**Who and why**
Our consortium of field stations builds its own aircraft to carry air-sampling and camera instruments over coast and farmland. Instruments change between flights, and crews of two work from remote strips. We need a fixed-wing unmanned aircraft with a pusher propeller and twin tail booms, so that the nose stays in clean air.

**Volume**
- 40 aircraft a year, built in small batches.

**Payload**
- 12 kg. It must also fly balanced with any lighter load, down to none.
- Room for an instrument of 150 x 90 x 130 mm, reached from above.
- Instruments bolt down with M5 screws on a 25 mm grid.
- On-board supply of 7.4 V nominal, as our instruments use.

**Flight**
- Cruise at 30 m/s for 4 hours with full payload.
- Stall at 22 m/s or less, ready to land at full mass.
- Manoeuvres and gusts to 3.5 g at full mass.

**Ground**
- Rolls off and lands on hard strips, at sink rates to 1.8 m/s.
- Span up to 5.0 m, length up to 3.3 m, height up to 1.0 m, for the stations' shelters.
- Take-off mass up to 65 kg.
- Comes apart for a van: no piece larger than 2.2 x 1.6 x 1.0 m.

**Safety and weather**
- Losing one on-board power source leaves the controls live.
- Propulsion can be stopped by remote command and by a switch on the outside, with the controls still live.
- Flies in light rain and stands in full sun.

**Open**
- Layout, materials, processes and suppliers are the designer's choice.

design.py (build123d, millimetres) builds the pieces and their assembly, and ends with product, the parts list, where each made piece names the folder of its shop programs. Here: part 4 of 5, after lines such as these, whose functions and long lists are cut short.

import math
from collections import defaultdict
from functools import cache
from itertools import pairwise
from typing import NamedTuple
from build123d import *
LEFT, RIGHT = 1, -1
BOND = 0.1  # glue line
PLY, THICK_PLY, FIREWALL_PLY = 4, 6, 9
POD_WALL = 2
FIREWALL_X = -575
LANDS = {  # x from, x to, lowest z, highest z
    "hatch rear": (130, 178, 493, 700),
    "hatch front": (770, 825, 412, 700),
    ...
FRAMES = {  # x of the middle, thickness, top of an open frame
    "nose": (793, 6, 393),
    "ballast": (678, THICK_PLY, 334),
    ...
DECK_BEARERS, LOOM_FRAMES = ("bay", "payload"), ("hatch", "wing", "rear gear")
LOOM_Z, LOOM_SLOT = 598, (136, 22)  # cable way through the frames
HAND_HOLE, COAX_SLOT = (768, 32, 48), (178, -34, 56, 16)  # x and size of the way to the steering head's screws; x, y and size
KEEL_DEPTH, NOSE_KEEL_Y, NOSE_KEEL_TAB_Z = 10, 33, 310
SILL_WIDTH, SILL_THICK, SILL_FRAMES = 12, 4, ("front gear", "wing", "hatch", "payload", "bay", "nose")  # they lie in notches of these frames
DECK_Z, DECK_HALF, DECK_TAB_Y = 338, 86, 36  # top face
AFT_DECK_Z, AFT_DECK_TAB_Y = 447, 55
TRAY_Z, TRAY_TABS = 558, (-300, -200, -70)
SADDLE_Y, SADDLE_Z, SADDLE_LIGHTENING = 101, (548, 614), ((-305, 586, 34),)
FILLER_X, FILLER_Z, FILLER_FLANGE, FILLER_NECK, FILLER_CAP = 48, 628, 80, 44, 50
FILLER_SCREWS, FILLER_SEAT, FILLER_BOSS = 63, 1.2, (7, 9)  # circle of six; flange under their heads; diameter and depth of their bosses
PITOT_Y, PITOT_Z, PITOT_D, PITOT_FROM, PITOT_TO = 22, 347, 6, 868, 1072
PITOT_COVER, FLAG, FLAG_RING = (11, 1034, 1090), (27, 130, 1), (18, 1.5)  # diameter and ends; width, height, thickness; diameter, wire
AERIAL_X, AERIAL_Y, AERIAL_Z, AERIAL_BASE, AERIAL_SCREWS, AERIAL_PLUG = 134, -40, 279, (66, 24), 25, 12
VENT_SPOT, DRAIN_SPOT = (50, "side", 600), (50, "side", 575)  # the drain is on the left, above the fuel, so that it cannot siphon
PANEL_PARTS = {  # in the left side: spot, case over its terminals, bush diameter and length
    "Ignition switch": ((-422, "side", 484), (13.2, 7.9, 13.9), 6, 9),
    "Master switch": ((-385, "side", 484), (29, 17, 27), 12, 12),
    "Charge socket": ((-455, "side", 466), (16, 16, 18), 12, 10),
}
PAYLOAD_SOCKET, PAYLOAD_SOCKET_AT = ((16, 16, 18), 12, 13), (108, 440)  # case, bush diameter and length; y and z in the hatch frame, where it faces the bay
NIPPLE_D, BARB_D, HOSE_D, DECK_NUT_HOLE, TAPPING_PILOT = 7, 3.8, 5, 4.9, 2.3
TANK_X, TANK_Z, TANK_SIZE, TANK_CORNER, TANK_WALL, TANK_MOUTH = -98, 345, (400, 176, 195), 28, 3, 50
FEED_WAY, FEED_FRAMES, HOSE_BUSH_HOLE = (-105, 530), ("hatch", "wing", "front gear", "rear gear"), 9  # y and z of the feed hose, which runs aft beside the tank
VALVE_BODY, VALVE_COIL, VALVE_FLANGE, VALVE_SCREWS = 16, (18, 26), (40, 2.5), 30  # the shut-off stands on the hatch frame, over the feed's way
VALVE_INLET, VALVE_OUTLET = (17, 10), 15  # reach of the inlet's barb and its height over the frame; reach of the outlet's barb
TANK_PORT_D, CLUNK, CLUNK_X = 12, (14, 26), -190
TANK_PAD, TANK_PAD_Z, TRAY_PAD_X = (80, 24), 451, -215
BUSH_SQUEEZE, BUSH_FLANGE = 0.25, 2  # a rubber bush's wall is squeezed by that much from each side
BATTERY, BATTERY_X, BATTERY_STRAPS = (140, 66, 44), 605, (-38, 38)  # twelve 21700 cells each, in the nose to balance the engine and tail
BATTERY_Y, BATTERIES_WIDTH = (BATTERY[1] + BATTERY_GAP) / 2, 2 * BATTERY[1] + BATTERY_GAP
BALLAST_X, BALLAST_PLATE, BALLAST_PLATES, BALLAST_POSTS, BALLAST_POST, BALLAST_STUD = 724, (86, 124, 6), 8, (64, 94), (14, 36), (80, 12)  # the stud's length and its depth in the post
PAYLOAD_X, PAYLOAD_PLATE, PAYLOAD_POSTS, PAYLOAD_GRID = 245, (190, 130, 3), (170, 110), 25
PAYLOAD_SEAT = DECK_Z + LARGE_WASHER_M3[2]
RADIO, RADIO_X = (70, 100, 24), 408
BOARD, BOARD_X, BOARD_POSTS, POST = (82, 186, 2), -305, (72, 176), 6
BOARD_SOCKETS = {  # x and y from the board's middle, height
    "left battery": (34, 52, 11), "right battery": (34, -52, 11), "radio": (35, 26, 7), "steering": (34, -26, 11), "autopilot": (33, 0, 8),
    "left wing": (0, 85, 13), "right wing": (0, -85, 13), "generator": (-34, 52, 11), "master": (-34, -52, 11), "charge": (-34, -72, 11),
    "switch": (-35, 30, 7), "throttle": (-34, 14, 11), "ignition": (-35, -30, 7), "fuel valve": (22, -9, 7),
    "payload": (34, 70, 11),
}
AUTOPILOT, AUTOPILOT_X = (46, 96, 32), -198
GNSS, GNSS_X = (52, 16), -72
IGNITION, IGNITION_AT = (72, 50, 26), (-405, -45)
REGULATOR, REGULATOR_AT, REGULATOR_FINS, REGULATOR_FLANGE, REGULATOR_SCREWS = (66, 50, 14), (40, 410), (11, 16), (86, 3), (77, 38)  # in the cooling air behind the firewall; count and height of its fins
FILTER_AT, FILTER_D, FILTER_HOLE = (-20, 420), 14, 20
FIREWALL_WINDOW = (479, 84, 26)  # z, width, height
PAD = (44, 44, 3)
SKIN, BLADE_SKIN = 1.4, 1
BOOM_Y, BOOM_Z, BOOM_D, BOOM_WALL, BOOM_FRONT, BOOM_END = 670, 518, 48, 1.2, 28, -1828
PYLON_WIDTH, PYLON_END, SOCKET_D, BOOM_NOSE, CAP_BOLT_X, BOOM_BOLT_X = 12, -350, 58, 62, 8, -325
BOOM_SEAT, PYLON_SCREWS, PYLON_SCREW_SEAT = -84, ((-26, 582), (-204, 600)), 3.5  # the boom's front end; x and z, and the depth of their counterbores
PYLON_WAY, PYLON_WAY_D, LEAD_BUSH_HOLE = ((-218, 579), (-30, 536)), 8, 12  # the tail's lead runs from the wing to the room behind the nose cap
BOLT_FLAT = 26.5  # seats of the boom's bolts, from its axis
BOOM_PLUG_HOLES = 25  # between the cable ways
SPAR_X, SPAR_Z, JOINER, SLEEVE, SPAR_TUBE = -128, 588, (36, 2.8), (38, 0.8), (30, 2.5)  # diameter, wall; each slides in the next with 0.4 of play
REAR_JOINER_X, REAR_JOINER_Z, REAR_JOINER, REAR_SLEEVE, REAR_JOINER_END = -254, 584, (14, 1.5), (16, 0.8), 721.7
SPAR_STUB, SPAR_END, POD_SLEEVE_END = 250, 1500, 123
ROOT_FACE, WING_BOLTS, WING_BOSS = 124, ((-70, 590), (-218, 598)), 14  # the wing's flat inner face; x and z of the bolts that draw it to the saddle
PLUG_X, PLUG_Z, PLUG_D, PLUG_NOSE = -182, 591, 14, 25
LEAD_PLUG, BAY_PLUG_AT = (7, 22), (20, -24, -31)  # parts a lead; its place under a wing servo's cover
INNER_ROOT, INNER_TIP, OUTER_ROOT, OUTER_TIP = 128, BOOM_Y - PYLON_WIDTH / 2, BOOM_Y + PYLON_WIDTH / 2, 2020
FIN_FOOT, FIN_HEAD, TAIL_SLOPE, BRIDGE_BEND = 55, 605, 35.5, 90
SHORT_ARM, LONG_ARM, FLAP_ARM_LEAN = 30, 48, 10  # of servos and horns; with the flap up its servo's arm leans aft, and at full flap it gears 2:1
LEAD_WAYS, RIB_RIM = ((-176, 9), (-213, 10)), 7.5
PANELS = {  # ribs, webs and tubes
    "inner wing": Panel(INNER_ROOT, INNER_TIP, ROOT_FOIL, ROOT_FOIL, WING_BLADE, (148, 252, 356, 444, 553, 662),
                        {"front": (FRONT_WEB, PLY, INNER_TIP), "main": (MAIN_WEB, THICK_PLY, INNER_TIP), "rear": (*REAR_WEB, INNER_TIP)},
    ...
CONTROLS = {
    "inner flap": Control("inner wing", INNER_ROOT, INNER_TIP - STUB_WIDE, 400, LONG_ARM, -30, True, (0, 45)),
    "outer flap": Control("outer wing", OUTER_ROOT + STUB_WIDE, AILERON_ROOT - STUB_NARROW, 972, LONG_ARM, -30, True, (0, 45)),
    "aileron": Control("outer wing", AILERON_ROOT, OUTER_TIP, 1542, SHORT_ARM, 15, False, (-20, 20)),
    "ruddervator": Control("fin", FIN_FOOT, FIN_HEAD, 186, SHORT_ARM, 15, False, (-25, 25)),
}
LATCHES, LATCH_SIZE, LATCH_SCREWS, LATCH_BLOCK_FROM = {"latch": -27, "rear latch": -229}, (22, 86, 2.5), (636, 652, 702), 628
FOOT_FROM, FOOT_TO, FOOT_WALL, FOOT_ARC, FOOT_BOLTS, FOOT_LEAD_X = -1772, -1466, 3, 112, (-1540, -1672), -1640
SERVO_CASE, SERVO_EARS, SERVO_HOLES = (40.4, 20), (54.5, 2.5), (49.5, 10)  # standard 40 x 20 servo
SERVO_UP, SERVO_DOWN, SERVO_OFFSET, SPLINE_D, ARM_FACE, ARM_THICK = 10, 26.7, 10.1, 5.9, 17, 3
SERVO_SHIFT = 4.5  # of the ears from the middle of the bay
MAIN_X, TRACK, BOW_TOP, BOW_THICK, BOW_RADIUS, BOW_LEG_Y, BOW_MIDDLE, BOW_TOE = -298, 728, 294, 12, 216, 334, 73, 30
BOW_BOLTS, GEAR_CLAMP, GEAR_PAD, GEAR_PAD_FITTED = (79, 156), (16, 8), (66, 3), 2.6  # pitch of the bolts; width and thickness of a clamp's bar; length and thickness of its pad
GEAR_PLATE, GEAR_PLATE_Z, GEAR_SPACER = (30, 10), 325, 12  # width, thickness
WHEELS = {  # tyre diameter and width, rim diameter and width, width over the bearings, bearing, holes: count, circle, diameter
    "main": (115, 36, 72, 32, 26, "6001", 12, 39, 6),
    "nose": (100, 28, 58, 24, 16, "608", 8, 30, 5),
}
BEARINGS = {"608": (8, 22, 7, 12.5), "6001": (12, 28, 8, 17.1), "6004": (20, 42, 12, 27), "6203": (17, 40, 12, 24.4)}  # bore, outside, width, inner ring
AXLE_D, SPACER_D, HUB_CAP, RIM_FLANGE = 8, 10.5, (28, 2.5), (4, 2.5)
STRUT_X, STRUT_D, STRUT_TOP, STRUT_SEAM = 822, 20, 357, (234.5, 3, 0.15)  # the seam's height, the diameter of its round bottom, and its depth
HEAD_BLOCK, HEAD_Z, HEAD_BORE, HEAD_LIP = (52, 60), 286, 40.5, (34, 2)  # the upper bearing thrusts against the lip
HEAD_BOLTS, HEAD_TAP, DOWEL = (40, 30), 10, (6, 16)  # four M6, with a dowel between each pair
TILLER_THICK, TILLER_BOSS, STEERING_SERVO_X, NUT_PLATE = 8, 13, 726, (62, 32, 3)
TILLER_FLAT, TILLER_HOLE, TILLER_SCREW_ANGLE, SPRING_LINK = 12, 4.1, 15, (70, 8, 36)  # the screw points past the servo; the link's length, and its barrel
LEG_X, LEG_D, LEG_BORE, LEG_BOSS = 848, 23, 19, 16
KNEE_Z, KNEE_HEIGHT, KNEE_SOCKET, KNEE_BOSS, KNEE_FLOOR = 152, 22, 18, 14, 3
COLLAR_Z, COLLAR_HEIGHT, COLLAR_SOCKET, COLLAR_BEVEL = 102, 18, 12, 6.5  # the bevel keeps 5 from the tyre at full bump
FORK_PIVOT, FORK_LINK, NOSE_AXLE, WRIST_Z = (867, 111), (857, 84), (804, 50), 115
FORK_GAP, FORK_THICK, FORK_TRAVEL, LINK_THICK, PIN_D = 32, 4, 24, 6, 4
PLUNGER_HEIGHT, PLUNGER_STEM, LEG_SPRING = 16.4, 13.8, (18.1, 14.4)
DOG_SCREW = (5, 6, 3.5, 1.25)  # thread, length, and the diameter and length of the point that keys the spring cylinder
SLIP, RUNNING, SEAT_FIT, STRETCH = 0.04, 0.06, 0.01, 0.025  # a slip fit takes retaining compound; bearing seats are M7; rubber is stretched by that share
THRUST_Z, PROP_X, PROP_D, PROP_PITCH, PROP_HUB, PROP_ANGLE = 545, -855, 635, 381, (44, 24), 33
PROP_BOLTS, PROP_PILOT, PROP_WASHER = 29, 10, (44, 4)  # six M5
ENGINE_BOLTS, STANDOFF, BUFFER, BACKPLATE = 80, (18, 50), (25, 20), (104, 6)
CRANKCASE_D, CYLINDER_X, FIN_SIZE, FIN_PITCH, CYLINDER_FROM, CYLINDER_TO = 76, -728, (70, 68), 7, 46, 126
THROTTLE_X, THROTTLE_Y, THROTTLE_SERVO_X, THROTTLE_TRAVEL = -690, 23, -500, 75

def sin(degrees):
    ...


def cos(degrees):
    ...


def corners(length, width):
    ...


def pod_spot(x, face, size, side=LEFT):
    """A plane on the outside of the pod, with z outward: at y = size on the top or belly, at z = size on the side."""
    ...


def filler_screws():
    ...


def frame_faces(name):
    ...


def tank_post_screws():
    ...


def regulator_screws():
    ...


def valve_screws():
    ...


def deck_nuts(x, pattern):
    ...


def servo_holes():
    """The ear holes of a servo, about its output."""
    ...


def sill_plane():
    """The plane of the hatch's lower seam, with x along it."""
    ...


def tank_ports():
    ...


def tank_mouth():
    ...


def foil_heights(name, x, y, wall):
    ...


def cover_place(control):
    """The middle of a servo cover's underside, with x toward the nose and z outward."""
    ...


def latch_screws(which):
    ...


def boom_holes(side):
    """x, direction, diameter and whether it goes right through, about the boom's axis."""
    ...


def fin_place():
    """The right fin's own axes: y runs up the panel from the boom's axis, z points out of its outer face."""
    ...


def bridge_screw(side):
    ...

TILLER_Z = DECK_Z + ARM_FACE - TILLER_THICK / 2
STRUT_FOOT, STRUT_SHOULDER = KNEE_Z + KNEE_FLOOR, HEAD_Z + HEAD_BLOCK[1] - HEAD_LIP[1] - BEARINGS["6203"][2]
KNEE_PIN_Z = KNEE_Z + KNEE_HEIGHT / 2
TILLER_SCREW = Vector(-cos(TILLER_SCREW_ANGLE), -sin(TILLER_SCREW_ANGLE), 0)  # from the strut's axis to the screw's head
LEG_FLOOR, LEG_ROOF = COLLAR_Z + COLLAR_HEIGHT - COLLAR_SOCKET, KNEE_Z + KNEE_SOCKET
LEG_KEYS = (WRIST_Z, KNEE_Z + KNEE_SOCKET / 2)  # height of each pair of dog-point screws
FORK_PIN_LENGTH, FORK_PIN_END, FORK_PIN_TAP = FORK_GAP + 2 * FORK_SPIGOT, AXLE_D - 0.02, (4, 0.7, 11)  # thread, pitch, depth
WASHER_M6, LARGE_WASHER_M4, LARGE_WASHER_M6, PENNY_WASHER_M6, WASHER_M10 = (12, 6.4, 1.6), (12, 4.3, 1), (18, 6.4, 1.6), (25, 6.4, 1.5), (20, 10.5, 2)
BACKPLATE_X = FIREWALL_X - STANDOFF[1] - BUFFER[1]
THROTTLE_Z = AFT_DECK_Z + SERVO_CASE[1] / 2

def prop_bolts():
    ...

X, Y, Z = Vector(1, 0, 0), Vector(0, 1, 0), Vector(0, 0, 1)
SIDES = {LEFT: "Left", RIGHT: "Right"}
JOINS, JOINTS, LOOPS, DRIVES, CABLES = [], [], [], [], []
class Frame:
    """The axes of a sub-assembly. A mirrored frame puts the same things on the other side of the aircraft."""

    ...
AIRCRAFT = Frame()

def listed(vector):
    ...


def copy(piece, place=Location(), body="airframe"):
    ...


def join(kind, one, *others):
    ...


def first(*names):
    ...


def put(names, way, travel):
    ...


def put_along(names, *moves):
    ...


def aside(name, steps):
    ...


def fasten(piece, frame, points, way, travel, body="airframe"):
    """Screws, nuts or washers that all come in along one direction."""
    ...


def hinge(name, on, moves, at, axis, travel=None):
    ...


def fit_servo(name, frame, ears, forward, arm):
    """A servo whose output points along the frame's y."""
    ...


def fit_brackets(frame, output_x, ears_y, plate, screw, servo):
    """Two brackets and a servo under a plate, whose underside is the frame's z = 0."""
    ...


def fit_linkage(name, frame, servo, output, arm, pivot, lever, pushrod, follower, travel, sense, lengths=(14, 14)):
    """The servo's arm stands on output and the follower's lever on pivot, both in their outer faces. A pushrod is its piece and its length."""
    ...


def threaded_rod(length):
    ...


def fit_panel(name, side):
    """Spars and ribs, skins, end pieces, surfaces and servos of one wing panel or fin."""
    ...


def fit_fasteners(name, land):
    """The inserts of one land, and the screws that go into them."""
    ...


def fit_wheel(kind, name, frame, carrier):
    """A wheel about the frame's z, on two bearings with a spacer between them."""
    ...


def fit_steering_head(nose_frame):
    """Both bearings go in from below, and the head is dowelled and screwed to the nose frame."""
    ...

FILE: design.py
def fit_deck_nuts(deck, x, pattern, top):
    nuts = [copy("Deck nut M3", Pos(x, y, top - PLY)) for x, y in deck_nuts(x, pattern)]
    join("press", deck, *nuts)
    return put(nuts, -Z, 15)


def fit_on_posts(plate, x, pattern, top, thickness, screw, *way_out):
    spots = deck_nuts(x, pattern)
    posts, screws = ([copy(piece, Pos(x, y, z)) for x, y in spots] for piece, z in (("Post", top), (screw, top + POST + thickness)))
    return [put_along(names, *way_out) for names in (posts, plate, screws)]


def fit_padded(piece, x, y, deck, top):
    """A unit on a pad of foam tape."""
    pad, unit = copy("Foam pad", Pos(x, y, top)), copy(piece, Pos(x, y, top + PAD[2]))
    join("glue", pad, deck, unit)
    return [put(pad, Z, 300), put(unit, Z, 300)]


def fit_tank_cradle(frames, tray):
    """Foam pads behind, over and beside the tank, between which it slides in like a drawer."""
    (length, width, height), beside_frame = TANK_SIZE, TANK_PAD[1] / 2
    pads = [("Rear tank pad", frames["rear gear"], (TANK_X - length / 2, 0, TANK_PAD_Z), -X, Y, (X * 10, Y * 250)),
            ("Tray pad", tray, (TRAY_PAD_X, 0, TANK_Z + height), Z, Y, (Z * -20, Y * 250)),
            ("Tank pad", frames["wing"], (frame_faces("wing")[1] + beside_frame, 0, TANK_Z + height), Z, Y, (X * 40, Y * 250))]
    pads += [("Tank pad", frames[name], (frame_faces(name)[1] + beside_frame, side * width / 2, TANK_PAD_Z), Y * side, Z, (Y * side * 60,)) for name in ("front gear", "wing") for side in SIDES]
    steps = []
    for piece, carrier, point, outward, along, way_out in pads:
        pad = copy(piece, AIRCRAFT.place(point, outward, along))
        join("glue", pad, carrier)
        steps.append(put_along(pad, *way_out))
    return steps


def fit_pod():
    frames = {name: copy(f"{name.capitalize()} frame" if name != "firewall" else "Firewall", AIRCRAFT.place((x, 0, 0), X, Y)) for name, (x, _, _) in FRAMES.items()}
    plates = [copy("Gear plate", Pos(MAIN_X, side * BOW_BOLTS[1] / 2, GEAR_PLATE_Z + GEAR_PLATE[1] / 2)) for side in SIDES]
    keel, nose_keels = copy("Keel", AIRCRAFT.place((0, 0, 0), -Y, X)), {side: copy("Nose keel", AIRCRAFT.place((0, side * NOSE_KEEL_Y, 0), -Y, X)) for side in SIDES}
    tray, deck, aft_deck, floor = (copy(piece, Pos(0, 0, top - PLY / 2)) for piece, top in (("Tray", TRAY_Z), ("Deck", DECK_Z), ("Aft deck", AFT_DECK_Z), ("Tank floor", TANK_Z)))
    saddles = {side: copy("Saddle", AIRCRAFT.place((0, side * SADDLE_Y, 0), -Y, X)) for side in SIDES}
    sleeve = copy("Pod sleeve", AIRCRAFT.place((SPAR_X, -POD_SLEEVE_END, SPAR_Z), Y))
    saddle_steps = [first(tray), fit_deck_nuts(tray, BOARD_X, BOARD_POSTS, TRAY_Z)]
    for side, saddle in saddles.items():
        socket = copy("Wing socket", AIRCRAFT.place((PLUG_X, side * (INNER_ROOT - 14), PLUG_Z), Y * side))
        join("glue", saddle, tray, sleeve, socket, frames["wing"], frames["front gear"], frames["rear gear"])
        saddle_steps += [put(saddle, Y * side, 20), put(socket, Y * side, 30)]
    bonds = [(floor, ("rear gear", "front gear", "wing", "hatch")), (deck, ("hatch", *DECK_BEARERS, "ballast", "nose")), (aft_deck, ("rear gear", "firewall")), (tray, ("rear gear", "wing")), (keel, FRAMES),
             *((plate, ("front gear", "rear gear")) for plate in plates), *((nose_keel, ("ballast", "nose")) for nose_keel in nose_keels.values())]
    for piece, names in bonds:
        join("glue", piece, *[frames[name] for name in names])
    join("glue", deck, *nose_keels.values())

    steering = fit_servo("steering", UPRIGHT, STEERING_EARS, X, STEERING_ARM)
    ears = [(STEERING_SERVO_X + x, y) for x, y in servo_holes()]
    nut_plate = copy("Nut plate", Pos(STEERING_SERVO_X - SERVO_OFFSET, 0, DECK_Z - PLY - NUT_PLATE[2] / 2))
    join("glue", deck, nut_plate)
    deck_steps = [first(deck), fit_deck_nuts(deck, PAYLOAD_X, PAYLOAD_POSTS, DECK_Z), put(nut_plate, -Z, 15), put(steering, Z, 50),
                  fasten("Screw M3x10", AIRCRAFT, [(x, y, DECK_Z + SERVO_EARS[1]) for x, y in ears], Z, 30)]
    posts = [Vector(x, y, DECK_Z) for x, y in deck_nuts(BALLAST_X, BALLAST_POSTS)]
    deck_steps += [fasten("Ballast post", AIRCRAFT, posts, Z, 20), fasten("Large washer M6", AIRCRAFT, [post - Z * PLY for post in posts], -Z, 15),
                   fasten("Screw M6x16", AIRCRAFT, [post - Z * (PLY + LARGE_WASHER_M6[2]) for post in posts], -Z, 25)]
    throttle = fit_servo("throttle", AIRCRAFT, THROTTLE_EARS, -X, THROTTLE_ARM)
    under_deck = Frame(Pos(THROTTLE_SERVO_X, 0, AFT_DECK_Z) * Rot(0, 180, 0))
    aft_steps = [first(aft_deck), *fit_brackets(under_deck, 0, THROTTLE_EARS.Y, PLY, "Screw M3x8", throttle)]

    steps = [first(frames["rear gear"]), put(plates, X, 20), put(frames["front gear"], X, 20), aside("saddle", [*saddle_steps, put(sleeve, Y, 240)]), put("@saddle", X, 20),
             put(frames["wing"], X, 20), put(floor, X, 500), put(frames["hatch"], X, 20), aside("deck", deck_steps), put("@deck", X, 20), put([frames[name] for name in (*DECK_BEARERS, "ballast")], -Z, 150),
             put(nose_keels.values(), X, 20), fit_steering_head(frames["nose"]), put("@steering head", X, 20), aside("aft deck", aft_steps), put("@aft deck", -X, 20),
             put(frames["firewall"], -X, 20), put(keel, -Z, 30)]
    for name in (*LOOM_FRAMES, "firewall"):
        piece, z = ("Firewall liner", FIREWALL_WINDOW[0]) if name == "firewall" else ("Loom liner", LOOM_Z)
        liner = copy(piece, AIRCRAFT.place((frame_faces(name)[0], 0, z), X, Y))
        join("glue", liner, frames[name])
        steps.append(put(liner, -X, 15))
    nuts = [copy("Deck nut M3", AIRCRAFT.place((frame_faces("hatch")[0], y, z), X)) for y, z in (*tank_post_screws(), *valve_screws())]
    join("press", frames["hatch"], *nuts)
    wall_nuts = [copy("Deck nut M3", AIRCRAFT.place((frame_faces("firewall")[1], y, z), -X)) for y, z in regulator_screws()]
    join("press", frames["firewall"], *wall_nuts)
    bush = copy("Hose bush", AIRCRAFT.place((frame_faces("front gear")[0], *FEED_WAY), -X))
    join("press", frames["front gear"], bush)
    outlet = copy("Payload socket", AIRCRAFT.place((frame_faces("hatch")[0], *PAYLOAD_SOCKET_AT), X, Y))
    steps += [put(outlet, -X, 30), fasten("Panel nut M12", AIRCRAFT, [(frame_faces("hatch")[1], *PAYLOAD_SOCKET_AT)], X, 20)]
    steps += [put(nuts, -X, 15), put(wall_nuts, X, 15), put(bush, -X, 15), *fit_tank_cradle(frames, tray)]
    shells = {side: copy(f"{SIDES[side]} pod shell") for side in SIDES}
    lands = {name: copy(f"{name.capitalize()} land") for name in LANDS}
    mount = copy("Pitot mount")
    sills = {side: copy("Sill", Frame(sill_plane().location, side).place(x=X, flat=True)) for side in SIDES}
    steps += [put(sill, Y * side, 70) for side, sill in sills.items()]
    steps += [put(lands["cover"], X, 20), put(lands["hatch rear"], X, 20), put(shells[LEFT], Y, 150), put(mount, -Y, 80), put(shells[RIGHT], -Y, 150)]
    steps += [put_along(lands["hatch front"], X * -150, Z * 150), put([lands["upper cowl"], lands["lower cowl"]], -X, 20)]
    join("glue", *shells.values())
    for side, shell in shells.items():
        join("glue", sills[side], *[frames[name] for name in SILL_FRAMES])
        join("glue", shell, *frames.values(), keel, nose_keels[side], sills[side], mount, lands["cover"], lands["hatch rear"], lands["hatch front"])
    for name, frame in (("cover", "wing"), ("hatch rear", "hatch"), ("upper cowl", "firewall"), ("lower cowl", "firewall")):
        join("glue", lands[name], frames[frame])
    screws = {}
    for name, land in lands.items():
        inserts, screws[name] = fit_fasteners(name, land)
        steps += inserts
    return steps, screws, steering, throttle


UPRIGHT = Frame(Rot(90, 0, 0))  # its y is the aircraft's z
STEERING_EARS, STEERING_ARM = Vector(STEERING_SERVO_X, DECK_Z, 0), Vector(0, 0, -SHORT_ARM)
THROTTLE_EARS = Vector(THROTTLE_SERVO_X, THROTTLE_Y - ARM_FACE, THROTTLE_Z)
THROTTLE_ARM = Vector(-sin(THROTTLE_TRAVEL / 2), 0, cos(THROTTLE_TRAVEL / 2)) * SHORT_ARM


def fit_gear_clamps():
    """The steps that put the padded bars round the bow, and those that bolt them up to the gear plates."""
    thickness, bottom = GEAR_CLAMP[1], BOW_TOP - BOW_THICK
    bolts = [Vector(MAIN_X + x, y, 0) for x, y in corners(*BOW_BOLTS)]
    steps = []
    for face, way in ((BOW_TOP, Z), (bottom, -Z)):
        seats = [Vector(MAIN_X, side * BOW_BOLTS[1] / 2, face) + way * GEAR_PAD_FITTED for side in SIDES]
        pads = [copy("Gear pad", AIRCRAFT.place(seat, -way, X)) for seat in seats]
        bars = [copy("Gear clamp", Pos(seat + way * thickness / 2)) for seat in seats]
        for pad, bar in zip(pads, bars):
            join("glue", pad, bar)
        steps += [put(pads, way, 15), put(bars, way, 15)]
    steps.insert(2, put([copy("Clamp spacer", Pos(bolt + Z * (bottom - GEAR_PAD_FITTED))) for bolt in bolts], -Z, 25))
    spacers = [copy("Gear spacer", Pos(bolt + Z * (BOW_TOP + GEAR_PAD_FITTED + thickness))) for bolt in bolts]
    seats = [bolt + Z * (bottom - GEAR_PAD_FITTED - thickness) for bolt in bolts]
    return steps, [put(spacers, -Z, 30), put("@main gear", -Z, 30), fasten("Washer M6", AIRCRAFT, seats, -Z, 20), fasten("Bolt M6x65", AIRCRAFT, [seat - Z * WASHER_M6[2] for seat in seats], -Z, 75)]


def fit_main_gear():
    bow = copy("Gear bow", Pos(MAIN_X, 0, 0))
    steps = [first(bow)]
    for side in SIDES:
        name, core = f"{SIDES[side].lower()} wheel", WHEELS["main"][4]
        frame = Frame(Plane((MAIN_X, TRACK / 2, WHEELS["main"][0] / 2), z_dir=Y).location, side)
        leg = BOW_LEG_Y - TRACK / 2
        axle = copy("Stub axle", frame.place(Z * (leg + BOW_THICK / 2)))
        seat = Z * (leg - BOW_THICK / 2)
        join("press", bow, axle)
        steps += [put(axle, Y * side, 40), fasten("Washer M10", frame, [seat], -Z, 30), fasten("Lock nut M10", frame, [seat - Z * WASHER_M10[2]], -Z, 30),
                  fit_wheel("main", name, frame, "airframe"), put(f"@{name}", Y * side, 50),
                  fasten("Hub cap", frame, [Z * core / 2], Z, 20), fasten("Screw M4x10", frame, [Z * (core / 2 + HUB_CAP[1])], Z, 20)]
    clamps, bolting = fit_gear_clamps()
    return [aside("main gear", [*steps, *clamps]), *bolting]


def fit_nose_leg(servo):
    leg, fork = "nose strut", "nose fork"
    pivot, link_pin, axle = (Vector(x, 0, z) for x, z in (FORK_PIVOT, FORK_LINK, NOSE_AXLE))
    wrist = Vector(LEG_X, 0, WRIST_Z)
    collar, tube, knee, strut = (copy(piece, Pos(x, 0, z), leg) for piece, x, z in (("Collar", LEG_X, COLLAR_Z), ("Leg tube", LEG_X, LEG_FLOOR), ("Knee", STRUT_X, KNEE_Z), ("Strut", STRUT_X, 0)))
    plunger, wrist_pin = copy("Plunger", Pos(LEG_X, 0, LEG_FLOOR), "plunger"), copy("Wrist pin", AIRCRAFT.place(wrist - Y * DOWEL[1] / 2, Y), "plunger")
    link = copy("Leg link", AIRCRAFT.place(link_pin, Y, wrist - link_pin), "leg link")
    bush = copy("Wrist bush", AIRCRAFT.place(wrist - Y * LINK_THICK / 2, Y), "leg link")
    knee_pin, spring = copy("Cross pin", AIRCRAFT.place((STRUT_X, -KNEE_BOSS, KNEE_PIN_Z), Y), leg), copy("Leg spring", Pos(LEG_X, 0, LEG_FLOOR + PLUNGER_HEIGHT), leg)
    pins = [copy(piece, AIRCRAFT.place(point - Y * FORK_PIN_LENGTH / 2, Y), fork) for piece, point in (("Fork pin", pivot), ("Fork pin", link_pin), ("Nose axle", axle))]
    wheel = fit_wheel("nose", "nose wheel", Frame(Plane(axle, z_dir=Y).location), fork)

    def keys(height):
        _, length, _, reach = DOG_SCREW
        return [fasten("Dog screw M5", AIRCRAFT, [(LEG_X, side * ((LEG_D - SLIP) / 2 + length - reach), height)], Y * side, 15, leg) for side in SIDES]

    join("glue", tube, collar, knee)  # retaining compound, which cures after the keys and the pin have clocked the pieces
    join("glue", knee, strut)
    join("glue", strut, "Bearing 6004 inner ring-1")  # a medium-strength retaining compound, so that the leg can be drawn out again
    join("press", knee_pin, knee, strut)  # an m6 pin in a reamed hole, set with retaining compound
    join("press", plunger, wrist_pin)
    join("press", link, bush)
    piston = aside("plunger", [first(link), put(bush, -Y, 15), put(plunger, Z, 20), put(wrist_pin, -Y, 30)])
    steps = [first(collar), piston, put_along("@plunger", Vector((LEG_BORE - LEG_D) / 2, 0, COLLAR_SOCKET), Vector(-18, 0, 45)), put(tube, Z, 60),
             *keys(LEG_KEYS[0]), put(spring, Z, 50), put(knee, Z, 25), *keys(LEG_KEYS[1]), put(strut, Z, 30), put(knee_pin, -Y, 30), put(pins[:2], Y, 45)]
    wheel["steps"].append(put(pins[2], Y, 45))
    for side in SIDES:
        wheel["steps"].append(fasten("Fork spacer", AIRCRAFT, [axle + Y * side * WHEELS["nose"][4] / 2], Y * side, 20, fork))
        plate = copy("Fork plate", AIRCRAFT.place(pivot + Y * side * (FORK_GAP + FORK_THICK) / 2, -Y, X), fork)
        seats = [point + Y * side * (FORK_GAP / 2 + FORK_THICK) for point in (pivot, link_pin, axle)]
        steps += [put(plate, Y * side, 20), *([wheel, put("@nose wheel", -Y, 50)] if side == LEFT else []), fasten("Large washer M4", AIRCRAFT, seats, Y * side, 15, fork),
                  fasten("Screw M4x10", AIRCRAFT, [seat + Y * side * LARGE_WASHER_M4[2] for seat in seats], Y * side, 20, fork)]

    spacer = copy("Strut spacer", Pos(STRUT_X, 0, STRUT_SHOULDER + BEARINGS["6203"][2]), leg)
    tiller = copy("Tiller", AIRCRAFT.place((STRUT_X, 0, TILLER_Z), Z, Y), leg)
    tiller_lock = copy("Screw M4x16", AIRCRAFT.place(Vector(STRUT_X, 0, TILLER_Z) + TILLER_SCREW * TILLER_FLAT, TILLER_SCREW), leg)
    output = STEERING_EARS + Y * ARM_FACE
    linkage = fit_linkage("steering", UPRIGHT, servo, output, STEERING_ARM, Vector(STRUT_X, output.Y, 0), STEERING_ARM, ("Spring link", SPRING_LINK[0]), leg, (-30, 30), 1, (10, 14))
    hinge("nose strut", "airframe", leg, (STRUT_X, 0, HEAD_Z), linkage.axis)
    hinge("nose fork", leg, fork, pivot, Y, (0, FORK_TRAVEL))
    hinge("leg link", fork, "leg link", link_pin, Y)
    JOINTS.append({"name": "plunger", "type": "slide", "on": leg, "moves": "plunger", "at": listed(wrist), "axis": listed(Z)})
    LOOPS.append({"between": ["leg link", "plunger"], "at": listed(wrist), "axis": listed(Y)})
    under_the_nose = (Z * 14, X * -150, Z * 200)
    return [aside("nose leg", steps), put("@nose leg", -Z, 100), put_along(spacer, *under_the_nose),
            aside("steering link", [*linkage.made_up(), put(tiller, -Z, 15), linkage.screws[1]]), put_along("@steering link", *under_the_nose),
            put_along(tiller_lock, TILLER_SCREW * 20, *under_the_nose), linkage.screws[0]]


def tank_place():
    return Pos(TANK_X, 0, TANK_Z + TANK_SIZE[2] / 2)


def valve_place():
    return Plane((frame_faces("hatch")[1], *FEED_WAY), x_dir=Y, z_dir=X)


CLUNK_AT = Vector(CLUNK_X, 0, TANK_Z + TANK_WALL + CLUNK[0] / 2)

def fit_tank():
    """The tank with its fittings, built aside."""
    place = tank_place()
    tank, grommet = copy("Tank", place), copy("Tank grommet", place * tank_mouth().location)
    clunk = copy("Clunk", AIRCRAFT.place(CLUNK_AT, X))
    join("press", grommet, tank)
    join("rests", clunk, tank)  # it hangs on its hose and follows the fuel
    steps = [first(tank), put_along(clunk, Z * 30, X * (FILLER_X - CLUNK_X - CLUNK[1] / 2), Z * 200), put(grommet, Z, 20)]
    for port in tank_ports():
        bush, nipple = copy("Tank bush", place * port.location), copy("Tank nipple", place * port.offset(BUSH_FLANGE).location)
        join("press", bush, tank, nipple)
        steps += [put(bush, port.z_dir, 15), put(nipple, port.z_dir, 30)]
    return aside("tank", steps), grommet


def fit_fuel_system():
    """With its three hoses off and the filler's neck and the post unscrewed, the tank slides out through the hatch."""
    group, grommet = fit_tank()
    front_pad = copy("Tank pad", AIRCRAFT.place((TANK_X + TANK_SIZE[0] / 2, 0, TANK_PAD_Z), X, Y))
    face = frame_faces("hatch")[1]
    post = copy("Tank post", AIRCRAFT.place((face + FIREWALL_PLY / 2, 0, 0), X, Y))
    join("glue", front_pad, post)
    steps = [group, put_along("@tank", X * 496, Z * 350), aside("tank post", [first(post), put(front_pad, -X, 20)]), put_along("@tank post", Z * 8, X * 100, Z * 320),
             fasten("Screw M3x16", AIRCRAFT, [(face + FIREWALL_PLY, y, z) for y, z in tank_post_screws()], X, 25)]

    pad, (neck, cap) = copy("Filler pad"), (copy(piece, Pos(FILLER_X, 0, FILLER_Z)) for piece in ("Filler neck", "Filler cap"))
    join("glue", pad, "Left pod shell-1", "Right pod shell-1")
    join("press", grommet, neck)
    steps += [put(pad, Z, 20), put([neck, cap], Z, 120), fasten("Filler screw", AIRCRAFT, [(FILLER_X + x, y, FILLER_Z + FILLER_SEAT) for x, y in filler_screws()], Z, 20)]

    bush, fuel_filter = copy("Filter bush", AIRCRAFT.place((FIREWALL_X, *FILTER_AT), -X)), copy("Fuel filter", AIRCRAFT.place((FRAMES["firewall"][0], *FILTER_AT), X))
    join("press", bush, "Firewall-1", fuel_filter)
    steps += [put(bush, -X, 25), put(fuel_filter, -X, 60), put_along(copy("Fuel valve", valve_place().location), X * (VALVE_OUTLET + 2), Y * 50, X * 60, Z * 200),
              fasten("Screw M3x10", AIRCRAFT, [(face + VALVE_FLANGE[1], y, z) for y, z in valve_screws()], X, 25)]
    for piece, place, side in (("Vent nipple", VENT_SPOT, RIGHT), ("Drain valve", DRAIN_SPOT, LEFT)):
        spot = pod_spot(*place, side)
        fitting = copy(piece, AIRCRAFT.place(spot.origin, spot.z_dir))
        join("glue", fitting, f"{SIDES[side]} pod shell-1")
        steps.append(put(fitting, spot.z_dir, 25))
    return steps


def fit_ballast():
    (length, depth), thickness, floor = BALLAST_STUD, BALLAST_PLATE[2], DECK_Z + BALLAST_POST[1]
    posts, top = [Vector(x, y, 0) for x, y in deck_nuts(BALLAST_X, BALLAST_POSTS)], floor + BALLAST_PLATES * thickness
    plates = [put(copy("Ballast plate", Pos(BALLAST_X, 0, floor + (k + 0.5) * thickness)), Z, 200) for k in range(BALLAST_PLATES)]
    return [fasten("Ballast stud", AIRCRAFT, [post + Z * (floor - depth + length) for post in posts], Z, 150), *plates,
            fasten("Washer M6", AIRCRAFT, [post + Z * top for post in posts], Z, 30), fasten("Lock nut M6", AIRCRAFT, [post + Z * (top + WASHER_M6[2]) for post in posts], Z, 30)]


def fit_equipment():
    batteries = [copy("Battery", Pos(BATTERY_X, side * BATTERY_Y, DECK_Z)) for side in SIDES]
    straps = [copy("Battery strap", AIRCRAFT.place((BATTERY_X + x, 0, DECK_Z), X, Y)) for x in BATTERY_STRAPS]
    for strap in straps:
        join("tie", strap, *batteries, "Deck-1")  # drawn tight and closed by hook and loop
    cushion = copy("Battery cushion", Pos(BATTERY_X, 0, DECK_Z))
    join("glue", cushion, batteries[0])
    steps = [*[put(piece, Z, 300) for piece in (batteries[0], cushion, batteries[1])], {"put": straps, "in_place": "tied"}]
    way_out = Z * 40, X * 45, Z * 260
    steps.append(put_along([copy("Large washer M3", Pos(x, y, DECK_Z)) for x, y in deck_nuts(PAYLOAD_X, PAYLOAD_POSTS)], *way_out))
    steps += fit_on_posts(copy("Payload plate", Pos(PAYLOAD_X, 0, PAYLOAD_SEAT + POST + PAYLOAD_PLATE[2] / 2)), PAYLOAD_X, PAYLOAD_POSTS, PAYLOAD_SEAT, PAYLOAD_PLATE[2], "Screw M3x14", *way_out)
    steps += fit_on_posts(copy("Distribution board", Pos(BOARD_X, 0, TRAY_Z + POST)), BOARD_X, BOARD_POSTS, TRAY_Z, BOARD[2], "Screw M3x12", Z * 300)
    steps += [*fit_padded("Radio", RADIO_X, 0, "Deck-1", DECK_Z), *fit_padded("Autopilot", AUTOPILOT_X, 0, "Tray-1", TRAY_Z), *fit_padded("GNSS antenna", GNSS_X, 0, "Tray-1", TRAY_Z),
              *fit_padded("Ignition unit", *IGNITION_AT, "Aft deck-1", AFT_DECK_Z)]

    for piece, (place, _, bush, _) in PANEL_PARTS.items():
        spot = pod_spot(*place, LEFT)
        part = copy(piece, AIRCRAFT.place(spot.origin - spot.z_dir * (POD_WALL + BOND), spot.z_dir, X - spot.z_dir * spot.z_dir.X))
        steps += [put_along(part, spot.z_dir * -40, Z * 200), fasten("Switch nut" if bush == 6 else "Panel nut M12", AIRCRAFT, [spot.origin + spot.z_dir * BOND / 2], spot.z_dir, 35)]

    plinth, base = copy("Aerial plinth"), Vector(AERIAL_X, AERIAL_Y, AERIAL_Z)
    join("glue", plinth, "Right pod shell-1")
    steps += [put(plinth, -Z, 30), put(copy("Blade antenna", Pos(base)), -Z, 40), fasten("Aerial screw", AIRCRAFT, [base + X * way * AERIAL_SCREWS - Z * 5 for way in (-1, 1)], -Z, 25)]

    eye = Vector(PITOT_COVER[2] - 6, PITOT_Y, PITOT_Z)
    inside = FLAG_RING[0] / 2 - FLAG_RING[1]
    centre = eye - Z * (inside + 2)
    mouth, body = (PITOT_COVER[1], PITOT_Y, PITOT_Z), "pitot cover"
    pitot, cover = copy("Pitot probe", AIRCRAFT.place((PITOT_FROM, PITOT_Y, PITOT_Z), X)), copy("Pitot cover", AIRCRAFT.place(mouth, X, Z), body)
    ring = copy("Flag ring", AIRCRAFT.place(centre, X), body)
    flag, eyelet = (copy(piece, AIRCRAFT.place(centre - Z * (inside + 1.6), -Y, X), body) for piece in ("Flag", "Eyelet"))
    join("glue", pitot, "Pitot mount-1")
    JOINTS.append({"name": body, "type": "slide", "on": "airframe", "moves": body, "at": listed(mouth), "axis": listed(X), "range": [0, PITOT_TO - PITOT_COVER[1] + 20], "loose": True})
    join("linked", ring, cover, eyelet)
    join("crimp", eyelet, flag)
    return [*steps, put(pitot, X, 100), put(cover, X, 50), aside("flag", [first(flag), put(eyelet, Y, 10)]), put("@flag", -Z, 20), {"put": [ring], "in_place": "threaded"}]


def fit_engine(servo):
    axis, bolts = Pos(0, 0, THRUST_Z), corners(ENGINE_BOLTS, ENGINE_BOLTS)
    spun = Frame(axis * Rot(-PROP_ANGLE, 0, 0))
    lever = Vector(THROTTLE_X, THROTTLE_Y, THROTTLE_Z)
    case, shaft = copy("Crankcase", axis), copy("Crankshaft", spun.base, "propeller")
    unit = [case, shaft, copy("Cylinder", axis), copy("Cylinder", axis * Rot(180, 0, 0)), copy("Left silencer", axis), copy("Right silencer", axis),
            copy("Throttle lever", AIRCRAFT.place(lever, Y, THROTTLE_ARM), "throttle lever")]

    def at(x):
        return [(x, y, THRUST_Z + z) for y, z in bolts]

    # The buffers stand on the firewall, away from the crankcase's heat. The engine rocks on them at 23 Hz, under its idle, but counts as airframe
    steps = [first(*unit), fasten("Engine standoff", AIRCRAFT, at(BACKPLATE_X), X, 30), fasten("Bolt M6x20", AIRCRAFT, at(BACKPLATE_X - BACKPLATE[1]), -X, 25),
             fasten("Engine buffer", AIRCRAFT, at(FIREWALL_X - BUFFER[1]), X, 30)]
    linkage = fit_linkage("throttle", AIRCRAFT, servo, THROTTLE_EARS + Y * ARM_FACE, THROTTLE_ARM, lever, THROTTLE_ARM, threaded_rod(165), "throttle lever", (0, THROTTLE_TRAVEL), 1, (10, 10))
    hinge("throttle lever", "airframe", "throttle lever", lever, linkage.axis)
    hinge("propeller", "airframe", "propeller", (PROP_X, 0, THRUST_Z), X)
    DRIVES.append({"joint": "propeller", "by": [case, shaft], "rated": 10.9, "peak": 12, "speed": 7000 * 6, "brake": False})
    inside, rear = FIREWALL_X + FIREWALL_PLY, PROP_X - PROP_HUB[1] / 2
    engine = [put(copy("Generator regulator", AIRCRAFT.place((FIREWALL_X, *REGULATOR_AT), -X, Y)), -X, 30),
              fasten("Screw M3x14", AIRCRAFT, [(FIREWALL_X - REGULATOR_FLANGE[1], y, z) for y, z in regulator_screws()], -X, 45),
              aside("engine", steps), put("@engine", -X, 40), fasten("Penny washer M6", AIRCRAFT, at(inside), X, 20), fasten("Lock nut M6", AIRCRAFT, at(inside + PENNY_WASHER_M6[2]), X, 20),
              aside("throttle pushrod", linkage.made_up()), put_along("@throttle pushrod", Y * 6, X * 152, Z * 200), *linkage.screws]
    propeller = [put(copy("Propeller", spun.base * Pos(PROP_X, 0, 0), "propeller"), -X, 50), put(copy("Propeller washer", spun.place((rear - PROP_WASHER[1] / 2, 0, 0), X, Y), "propeller"), -X, 20),
                 fasten("Bolt M5x40", spun, [(rear - PROP_WASHER[1], y, z) for y, z in prop_bolts()], -X, 50, "propeller")]
    return engine, propeller


def fit_covers(screws):
    cover, tongue = copy("Top cover"), copy("Cover tongue")
    fairings = {side: copy(f"{title} root fairing") for side, title in SIDES.items()}
    join("glue", cover, tongue, *fairings.values())
    cowls = []
    for title in ("Upper", "Lower"):
        cowl, shield = copy(f"{title} cowl"), copy(f"{title} heat shield")
        join("glue", cowl, shield)
        cowls.append(aside(f"{title.lower()} cowl", [first(cowl), put(shield, X, 200)]))
    return [aside("top cover", [first(cover), put(tongue, -Z, 20), *[put(fairing, Y * side, 20) for side, fairing in fairings.items()]]), put("@top cover", Z, 100), *screws["cover"],
            *cowls, put("@upper cowl", Z, 100), *screws["upper cowl"], put_along("@lower cowl", X * -33, Z * -150), *screws["lower cowl"],
            put(copy("Hatch"), Z, 250), *screws["hatch rear"], *screws["hatch front"]]


def fit_boom(side):
    """A boom with its plugs and its tail cap, built aside."""
    axis = Vector(0, side * BOOM_Y, BOOM_Z)
    boom = copy(f"{SIDES[side]} boom", Pos(axis))
    steps = [first(boom)]
    for x, way, _, through in boom_holes(side):
        if through:
            plug = copy("Boom plug", AIRCRAFT.place(axis + X * x, X, way.cross(X)))
            join("glue", boom, plug)
            steps.append(put(plug, X, BOOM_SEAT - x + 20) if x == BOOM_BOLT_X else put(plug, -X, x - BOOM_END + 20))
        else:  # the tail's lead is plugged in the open and pushed back into the boom, with its slack
            steps.append(put(copy("Lead plug", AIRCRAFT.place(axis + X * x - way * BOOM_PLUG_SUNK, way)), way, 40))
    cap = copy("Boom tail cap", AIRCRAFT.place(axis + X * BOOM_END, -X))
    join("glue", boom, cap)
    return aside(f"{SIDES[side].lower()} boom", [*steps, put(cap, -X, 25)])


BOOM_PLUG_SUNK, FRONT_PLUG_AT = 6, Vector(-26, BOOM_Y, BOOM_Z - 12)


def fit_boom_socket(side):
    """The lead is plugged at the socket's mouth, and the nose cap closes it."""
    frame, seats = Frame(mirror=side), [Vector(x, BOOM_Y, BOOM_Z) for x in (CAP_BOLT_X, BOOM_BOLT_X)]
    return [put(copy("Lead plug", frame.place(FRONT_PLUG_AT, X)), X, 70), put(copy("Boom nose cap", frame.place((BOOM_FRONT, BOOM_Y, BOOM_Z), X, Z)), X, 50),
            fasten("Boom bolt M5x60", frame, [seat + Y * BOLT_FLAT for seat in seats], Y, 80), fasten("Lock nut M5", frame, [seat - Y * BOLT_FLAT for seat in seats], -Y, 20)]


def fit_wing():
    steps = [put(copy("Joiner", AIRCRAFT.place((SPAR_X, -OUTER_ROOT, SPAR_Z), Y)), Y, 850),
             put(copy("Rear joiner", AIRCRAFT.place((REAR_JOINER_X, -REAR_JOINER_END, REAR_JOINER_Z), Y)), Y, 900)]
    for side, title in SIDES.items():
        (inner, frame, _), (outer, _, _) = fit_panel("inner wing", side), fit_panel("outer wing", side)
        steps += [inner, put(f"@{inner['group']}", Y * side, 650), fasten("Screw M5x16", frame, [(x, SADDLE_Y - THICK_PLY / 2, z) for x, z in WING_BOLTS], -Y, 25),
                  outer, put(f"@{outer['group']}", Y * side, 350)]
        for latch in LATCHES:
            spots = latch_screws(latch)
            steps += [put(copy(f"{title} {latch}"), spots[0].z_dir, 20), fasten("Screw M4x12", frame, [spot.origin + spot.z_dir * LATCH_SIZE[2] for spot in spots], spots[0].z_dir, 25)]
    return steps


def fit_tail():
    """The booms are bolted up to the tail's feet, and the whole then slides into the pylons."""
    bridge = copy("Tail bridge")
    steps = [first(bridge)]
    for side in SIDES:
        fin, frame, top = fit_panel("fin", side)
        boom, screw = fit_boom(side), bridge_screw(side)
        join("glue", bridge, *top)
        steps += [fasten("Bridge screw", AIRCRAFT, [screw.origin], screw.z_dir, 20), fin, put(f"@{fin['group']}", frame.way(-Y), 30),
                  boom, put(f"@{boom['group']}", frame.way(-Y), 40), fasten("Boom bolt M5x60", frame, [(x, -BOOM_D / 2, 0) for x in FOOT_BOLTS], -Y, 70)]
    return [aside("tail", steps), put("@tail", -X, BOOM_SEAT - PYLON_END + 30), *fit_boom_socket(LEFT), *fit_boom_socket(RIGHT)]


def fit_aircraft():
    pod, screws, steering, throttle = fit_pod()
    engine, propeller = fit_engine(throttle)
    return [*pod, *fit_main_gear(), *fit_nose_leg(steering), *fit_fuel_system(), *engine, *fit_equipment(), *fit_ballast(), *fit_wing(), *fit_covers(screws), *propeller, *fit_tail()]


#
# Rails
#   7.4 V bus, 53 A peak: two lithium-ion packs (60 A each), each behind a 60 A fuse and a 60 A ideal diode, so that either carries the bus alone
#     and neither can feed or drain the other; then the master switch. All on 6 mm2 leads to the distribution board; each pack unplugs at its own socket.
#   Charging: the generator's regulator (8.6 V, 20 A, a 25 A fuse) and the outside socket (a 10 A fuse) reach each pack through a diode, with the master on or off.
#     Each pack's own protection reads its thermistor and stops the charge.
#   5 V, 2 A: the board's converter, for the autopilot and, through it, the GNSS receiver. It works down to 5.3 V, and draws from either pack through a diode,
#     a 2 A resettable fuse and the master switch's second pole, with a capacitor of its own, so the servos' peaks do not reach it.
# Drives: each servo has its driver and its potentiometer inside, draws 4 A stalled, and takes its pulses from the autopilot through the board.
#   Each has a 5 A resettable fuse of its own on the board and 3 x 0.5 mm2 all the way, so a short loses that servo and nothing else.
#   Two flaps, the aileron and the ruddervator of one side: the wing lead (12 cores) and the plugs at the root and at the pylon.
#   Each wing servo has a plug and a loop of slack under its cover. The ruddervator's lead runs through the pylon and the boom,
#     with a plug and slack behind the boom's nose cap, and again under the fin's foot.
#   Steering and throttle: straight to the board.
#   Engine: the ignition unit (7.4 V, 0.8 A, behind a 2 A resettable fuse) reads the Hall sensor's lead and fires the plugs through two screened leads.
# Sensors: the pitot's hose and the GNSS lead end at the autopilot, which takes the static pressure inside the pod.
#   The radio (7.4 V, 1.1 A, behind a 2 A resettable fuse) reaches it through the board, and the blade by a coaxial lead. The payload's outlet has a 10 A fuse.
# Stop: the master switch cuts every drive. The ignition switch and the board's relay lie in series in the ignition's supply, so either stops the engine alone
#   and leaves the controls live. The relay's coil draws from the ignition's own supply. The autopilot holds it in through a diode and a capacitor,
#   which bridge a restart of 5 s whatever its pin and its 5 V do meanwhile; a second line empties the capacitor, and stops the engine at once.
#   The relay's circuit is only specified so far: it still has to be worked out and laid out on the board, before any engine run.
# Fuel: from the clunk through the shut-off valve beside the tank and the filter to the carburettor's pump. The valve's coil (7.4 V, 0.2 A) shares the ignition's supply,
#   so either switch or the relay shuts the fuel off. A riser vents the tank's top; a pick-up leads from its floor to the drain valve, for a hand pump.

LEAD, POWER, BRAID, HOSE = "black rubber", "red rubber", "#b9b29c fabric", "yellow plastic"


def cable(diameter, finish, *route, frame=AIRCRAFT):
    """A route is points, each alone or with the direction there; a point alone takes its direction from its neighbours."""
    stops = [stop if len(stop) == 2 else (stop, None) for stop in route]
    points = [Vector(point) for point, _ in stops]
    ways = [way or (points[k + 1] - points[k]).normalized() + (points[k] - points[k - 1]).normalized() for k, (_, way) in enumerate(stops)]
    CABLES.append({"d": diameter, "finish": finish, "through": [["airframe", listed(frame.point(point)), listed(frame.way(way))] for point, way in zip(points, ways)]})


def into_board(name):
    x, y, height = BOARD_SOCKETS[name]
    return (BOARD_X + x, y, TRAY_Z + POST + BOARD[2] + height), -Z


def through_the_slots(y, name=None):
    """Through the frames' slots, over the joiner and down to the board."""
    route = [((FRAMES["hatch"][0] + 6, y, LOOM_Z), -X), ((FRAMES["wing"][0] - 5, y, LOOM_Z), -X), ((SPAR_X, y, SPAR_Z + 26), -X)]
    return [*route, ((REAR_JOINER_X + 6, BOARD_SOCKETS[name][1], LOOM_Z + 10), -X), into_board(name)] if name else route


def to_the_wing_bay(beside, z, start, y, name=None):
    """Back along the deck beside the payload, and up the hatch frame."""
    rise = FRAMES["hatch"][0] + 44
    return [((start, beside, z), -X), ((rise + 30, beside, z), -X), ((rise, beside, z + 36), Z), ((rise, beside, LOOM_Z - 90), Z), ((rise, y, LOOM_Z - 28), Z), *through_the_slots(y, name)]


def from_the_engine_bay(name, y=None):
    return [((FRAMES["rear gear"][0] - 4, y or BOARD_SOCKETS[name][1], LOOM_Z), X), into_board(name)]


def through_ribs(name, start, end, way, aft=0, drop=0):
    """Through the front (0) or the rear (1) hole of each rib between two stations."""
    x = LEAD_WAYS[way][0]
    return [((x - aft, y, sum(foil_heights(name, x, y, SKIN)) / 2 - drop), Y) for y in PANELS[name].ribs if start < y < end]


def in_bay(key, point, way):
    bay = Frame(cover_place(CONTROLS[key]))
    return bay.point(point), bay.way(way)


def into_servo(key):
    return in_bay(key, (0, SERVO_SHIFT - SERVO_DOWN, -SERVO_CASE[1] / 2), Y)


def under_servo(key, x):
    return in_bay(key, (x, 0, -28), Y)


def lay_wing_leads(side):
    wing = Frame(mirror=side)
    (x, y, z), down = into_board("left wing")
    cable(7, LEAD, ((x, y, z), -down), ((x + 26, y - 4, z + 26), X), ((PLUG_X - 44, y - 12, PLUG_Z + 6), X), ((PLUG_X, INNER_ROOT - 32, PLUG_Z), Y), frame=wing)
    root, joint = ((PLUG_X, INNER_ROOT + 14, PLUG_Z), Y), ((PLUG_X, OUTER_ROOT + 14, PLUG_Z), Y)
    cable(5, LEAD, root, *through_ribs("inner wing", 200, 400, 1, -3, 4), under_servo("inner flap", -20), *through_ribs("inner wing", 400, 600, 1, -3, 4), ((PLUG_X, INNER_TIP - 18, PLUG_Z), Y), frame=wing)
    feeds = {"inner flap": [root, *through_ribs("inner wing", 200, 400, 0, 3, 3)], "outer flap": [joint, *through_ribs("outer wing", 700, 1000, 0, 3, 3)],
             "aileron": [joint, *through_ribs("outer wing", 700, 730, 0, 3, -3), *through_ribs("outer wing", 730, 1000, 1, 3, 4), under_servo("outer flap", -22),
                         *through_ribs("outer wing", 1000, 1100, 1, 3, 4), *through_ribs("outer wing", 1100, 1550, 0, 3, 3)]}
    x, y, z = BAY_PLUG_AT
    for key, route in feeds.items():
        cable(3, LEAD, *route, in_bay(key, BAY_PLUG_AT, Y), frame=wing)
        cable(3, LEAD, in_bay(key, (x, y + LEAD_PLUG[1], z), Y), in_bay(key, (x / 2, y + LEAD_PLUG[1] + x / 2, z), -X), in_bay(key, (0, y + LEAD_PLUG[1], z), -Y),
              in_bay(key, (0, y, z), -Y), in_bay(key, (0, y - x / 2, z + x / 2), Z), into_servo(key), frame=wing)

    def in_fin(x, y, z, way):
        return Frame(fin_place(), RIGHT).point((x, y, z)), Frame(fin_place(), RIGHT).way(way)

    def in_boom(x, y, z, way):
        return (x, BOOM_Y + y, BOOM_Z + z), way

    mouth, end = (Vector(x, BOOM_Y, z) for x, z in PYLON_WAY)
    slope, beside_bolt, sunk = (end - mouth).normalized(), BOOM_PLUG_HOLES / 2, BOOM_Z - FRONT_PLUG_AT.Z
    cable(3, LEAD, root, *through_ribs("inner wing", 200, 400, 1, 4, 3), under_servo("inner flap", -27), *through_ribs("inner wing", 400, 600, 1, 4, 3),
          (mouth - Y * 10 - X * 2, Y), (mouth + slope * 9, slope), (end, slope), in_boom(CAP_BOLT_X, 0, sunk, X), in_boom(BOOM_FRONT + 24, 0, sunk, X),
          in_boom(BOOM_FRONT + 24 + sunk, 0, 0, -Z), in_boom(BOOM_FRONT + 24, 0, -sunk, -X), (FRONT_PLUG_AT + X * LEAD_PLUG[1], -X), frame=wing)
    cable(3, LEAD, (FRONT_PLUG_AT, -X), *[in_boom(BOOM_SEAT - 45 * k, 16 * (-1) ** k, -6, -X) for k in range(5)],
          in_boom(BOOM_BOLT_X + 10, 0, beside_bolt, -X), in_boom(BOOM_BOLT_X - 10, 0, beside_bolt, -X), *[in_boom(FOOT_BOLTS[0] + 50 * k, 16 * (-1) ** k, -6, -X) for k in (5, 4, 3, 2)],
          in_fin(FOOT_BOLTS[0] + 10, 0, beside_bolt, -X), in_fin(FOOT_BOLTS[0] - 10, 0, beside_bolt, -X), in_fin(FOOT_LEAD_X + 12, -BOOM_PLUG_SUNK - 11, 0, -X),
          in_fin(FOOT_LEAD_X, -BOOM_PLUG_SUNK, 0, Y), frame=wing)
    cable(3, LEAD, in_fin(FOOT_LEAD_X, LEAD_PLUG[1] - BOOM_PLUG_SUNK, 0, Y), in_fin(FOOT_LEAD_X, FIN_FOOT + PLY, 0, Y), in_fin(*into_servo("ruddervator")[0], Y), frame=wing)


def lay_engine_leads():
    firewall, window, (unit_x, unit_y) = FRAMES["firewall"][0], FIREWALL_WINDOW[0], IGNITION_AT
    rear, level = unit_x - IGNITION[0] / 2, AFT_DECK_Z + PAD[2] + 12
    for side, slot, socket_y in ((LEFT, 10, -30), (RIGHT, -31, -58)):
        cable(5, BRAID, ((CYLINDER_X + 22, side * (CYLINDER_TO + 14), THRUST_Z), X), (-672, side * 130, 541), (-650, side * 100, 508), (-632, side * 62, 483),
              ((firewall - 8, slot, window), X), ((firewall + 25, slot, window), X), (THROTTLE_SERVO_X + 25, socket_y + 8, window - 2), ((rear, socket_y, level), X))
    cable(3, LEAD, ((BACKPLATE_X, -18, THRUST_Z - 46), X), ((firewall - 8, -18, window + 4), X), ((THROTTLE_SERVO_X, -18, window + 6), X), ((rear, unit_y, level), X))  # Hall sensor
    outlet = Vector(FIREWALL_X - REGULATOR[2] / 2, REGULATOR_AT[0], REGULATOR_AT[1] + REGULATOR[1] / 2)
    cable(4.5, LEAD, ((BACKPLATE_X, -6, THRUST_Z - 46), X), (-612, 6, 470), (outlet - Y * 8, -Z))
    cable(6, POWER, (outlet - Y * 26, Z), (outlet.X - 12, 2, window - 18), ((firewall - 8, -4, window + 2), X), ((firewall + 25, -4, window + 2), X), *from_the_engine_bay("generator"))
    cable(3, LEAD, ((unit_x, unit_y - 10, AFT_DECK_Z + PAD[2] + IGNITION[2] + 4), Z), *from_the_engine_bay("ignition"))
    cable(3, LEAD, ((THROTTLE_SERVO_X + SERVO_OFFSET, THROTTLE_EARS.Y - 8, AFT_DECK_Z + SERVO_CASE[1]), Z), *from_the_engine_bay("throttle"))
    leads = {"Ignition switch": (3, LEAD, "switch", 30), "Master switch": (7, POWER, "master", -50), "Charge socket": (4, POWER, "charge", -60)}
    for piece, (diameter, finish, name, slot_y) in leads.items():
        place, case, _, _ = PANEL_PARTS[piece]
        spot = pod_spot(*place, LEFT)
        back = spot.origin - spot.z_dir * (POD_WALL + BOND + case[2])
        cable(diameter, finish, (back, -spot.z_dir), ((back.X - 12, back.Y - 40, back.Z + 40), Z), *from_the_engine_bay(name, slot_y))


def lay_pod_leads():
    for side, title in SIDES.items():
        cable(7, POWER, ((BATTERY_X - BATTERY[0] / 2, side * BATTERY_Y, DECK_Z + BATTERY[2] / 2), -X), *to_the_wing_bay(side * 72, DECK_Z + 4, 460, side * 46, f"{title.lower()} battery"))
    radio_top, pilot_top, coax = DECK_Z + PAD[2] + RADIO[2] + 4, TRAY_Z + PAD[2] + AUTOPILOT[2] + 4, COAX_SLOT[1]
    cable(3.5, LEAD, ((RADIO_X, RADIO[1] / 3.5, radio_top), Z), (RADIO_X - 24, 56, radio_top + 20), *to_the_wing_bay(80, DECK_Z + 3, 325, 32, "radio"))
    cable(3, LEAD, ((RADIO_X, -RADIO[1] / 3.5, radio_top), Z), ((RADIO_X - 22, coax, radio_top + 16), -X), ((RADIO_X - 44, coax, DECK_Z + 18), -Z),
          ((RADIO_X - 62, coax, DECK_Z + 2.5), -X), ((COAX_SLOT[0] + 22, coax, DECK_Z + 2.5), -X), ((AERIAL_X + AERIAL_PLUG, AERIAL_Y, AERIAL_Z + 26), -Z))
    cable(3, LEAD, ((STEERING_SERVO_X - SERVO_OFFSET + SERVO_CASE[0] / 2, -4, DECK_Z - 21), X), ((HAND_HOLE[0], -14, DECK_Z - 2), Z), (748, -28, DECK_Z + 14), (722, -50, DECK_Z + 10), *to_the_wing_bay(-79, DECK_Z + 3, 675, -34, "steering"))
    cable(4, "clear", ((PITOT_FROM, PITOT_Y, PITOT_Z), -X), (STRUT_X + 12, 6, 368), (790, -30, 366), ((756, -64, 360), Vector(-1, -0.4, -0.1)), *to_the_wing_bay(-85, DECK_Z + 11, 680, -56),
          ((AUTOPILOT_X + 18, -AUTOPILOT[1] / 3 - 4, pilot_top + 18), -X), ((AUTOPILOT_X, -AUTOPILOT[1] / 3, pilot_top), -Z))
    back, (outlet_y, outlet_z) = frame_faces("hatch")[0] - PAYLOAD_SOCKET[0][2], PAYLOAD_SOCKET_AT
    cable(4, POWER, ((back, outlet_y, outlet_z), -X), ((back - 22, 99, outlet_z + 30), Z), ((back - 22, 99, 560), Z),  # up between the tank and the sill
          ((FRAMES["wing"][0] + 45, 58, LOOM_Z), -X), *through_the_slots(58, "payload")[1:])
    coil = valve_place().from_local_coords((0, VALVE_COIL[0] / 2, VALVE_BODY + VALVE_COIL[1] / 2))
    cable(3, LEAD, (coil, Z), (coil.X, -80, LOOM_Z - 16), *through_the_slots(-62, "fuel valve"))
    cable(5, LEAD, ((AUTOPILOT_X, AUTOPILOT[1] / 9, pilot_top), Z), ((AUTOPILOT_X - 22, 8, pilot_top + 20), -X), ((REAR_JOINER_X + 4, 2, LOOM_Z + 10), -X), into_board("autopilot"))
    cable(3, LEAD, ((GNSS_X - GNSS[0] / 2, 0, TRAY_Z + 6), -X), ((SPAR_X, 0, TRAY_Z + 5), -X), ((AUTOPILOT_X + AUTOPILOT[0] / 2, 0, TRAY_Z + 12), -X))


def lay_hoses():
    ports = [Plane(tank_place() * port.location) for port in tank_ports()]
    feed, drain, vent = ((port.origin + port.z_dir * (BUSH_FLANGE + 11), port.z_dir) for port in ports)
    from_clunk, from_floor, from_top = ((port.origin - port.z_dir * (TANK_WALL + BUSH_FLANGE + 12), -port.z_dir) for port in ports)
    firewall = FRAMES["firewall"][0]

    def through_the_skin(spot, side):
        plane = pod_spot(*spot, side)
        return plane.origin - plane.z_dir * 14, plane.z_dir

    beside_tank = [((FRAMES[name][0] + way * 6, *FEED_WAY), -X) for name in FEED_FRAMES[1:] for way in (1, -1)]
    inlet, outlet = (valve_place().from_local_coords(point) for point in ((VALVE_INLET[0], 0, VALVE_INLET[1]), (0, 0, -VALVE_OUTLET)))
    cable(HOSE_D, HOSE, from_clunk, (CLUNK_AT + X * CLUNK[1], -X))
    cable(HOSE_D, HOSE, feed, (inlet, -Y))
    cable(HOSE_D, HOSE, (outlet, -X), *beside_tank, (-415, -102, 460), (-460, -80, 424), ((firewall + 28, *FILTER_AT), -X))
    cable(HOSE_D, HOSE, ((firewall - 28, *FILTER_AT), -X), ((THROTTLE_X + 28, -10, THROTTLE_Z - 8), -X))
    cable(HOSE_D, HOSE, from_floor, ((from_floor[0].X - 40, from_floor[0].Y, TANK_Z + TANK_WALL + 3), -Z))
    cable(HOSE_D, HOSE, drain, ((drain[0].X + 16, drain[0].Y + 3, 522), Z), (108, 62, 547), (78, 76, 562), through_the_skin(DRAIN_SPOT, LEFT))
    cable(HOSE_D, HOSE, from_top, (from_top[0] + Vector(-26, 0, 29), Z))
    cable(HOSE_D, HOSE, vent, ((vent[0].X + 16, vent[0].Y - 3, 522), Z), (108, -48, 548), (82, -68, 578), through_the_skin(VENT_SPOT, RIGHT))


def lay_cables():
    for side in SIDES:
        lay_wing_leads(side)
    lay_engine_leads()
    lay_pod_leads()
    lay_hoses()


# ======== Materials, finishes and catalogue names

ABS, NYLON, PLYWOOD, STAINLESS = "ABS", "PA12", "plywood", "stainless steel 304"
STEEL, MILD_STEEL, SPRUCE = "alloy steel 42CrMo4", "mild steel S235", "spruce"
AL5052, AL6061, AL7075 = "aluminium 5052-H32", "aluminium 6061-T6", "aluminium 7075-T6"
GREY, BLACK, DARK, BRIGHT = "#b4b8ba paint", "#141516 paint", "dark grey plastic", "aluminium"  # the paint is two-pack polyurethane, proof against spilt fuel
ENGINE = "petrol motor, opposed twin two-stroke 120 cc, 8 kW at 7000 rpm, with carburettor, silencers and 200 W generator"
SERVO = "hobby servo standard 65 g, digital, 270 deg, 3.2 N m at 7.4 V, 4 A, with aluminium arm"
BALL_LINK = "ball link for M3 pushrods, bore 3, slim shank"
SHIELD = "self-adhesive aluminised glass-fibre heat shield mat, 1 mm, good to 550 C, cut to shape"
BUSH_STRIP = "mild steel strip with sintered bronze and PTFE lining"
MAIN_BEARING, NOSE_BEARING = "sealed ball bearing 6001-2RS, 12 x 28 x 8", "sealed ball bearing 608-2RS, 8 x 22 x 7"
FILLER = "flush aircraft fuel cap with O-ring and neck, 44 mm"


def folder_of(name):
    return name.lower().replace(" ", "_")


def thread(diameter, pitch, start, end, male=False):
    return {"male": male, "d": diameter, "pitch": pitch, "from": listed(start), "to": listed(end)}


def unit(name, material, finish, grams, threads=()):
    return {"bought": name, "material": material, "finish": finish, "grams": grams, **({"threads": list(threads)} if threads else {})}


def dog_screw():
    diameter, length, _, reach = DOG_SCREW
    return unit(f"dog-point socket screw ISO 4028 M{diameter} x {length}", "steel", "blackened steel", 0.5, [thread(diameter, 0.8, (0, 0, 0), (0, 0, reach - length), male=True)])


def panel_part(name, text, material, finish, grams):
    _, _, bush, length = PANEL_PARTS[name]
    return unit(text, material, finish, grams, [thread(bush, 0.75, (0, 0, length), (0, 0, 0), male=True)])


MADE = {  # material, finish
    "Left pod shell": (ABS, GREY),
    "Right pod shell": (ABS, GREY),
    "Hatch": (ABS, GREY),
    "Top cover": (ABS, GREY),
    "Cover tongue": (NYLON, DARK),
    "Left root fairing": (NYLON, GREY),
    "Right root fairing": (NYLON, GREY),
    "Upper cowl": (NYLON, GREY),
    "Lower cowl": (NYLON, GREY),
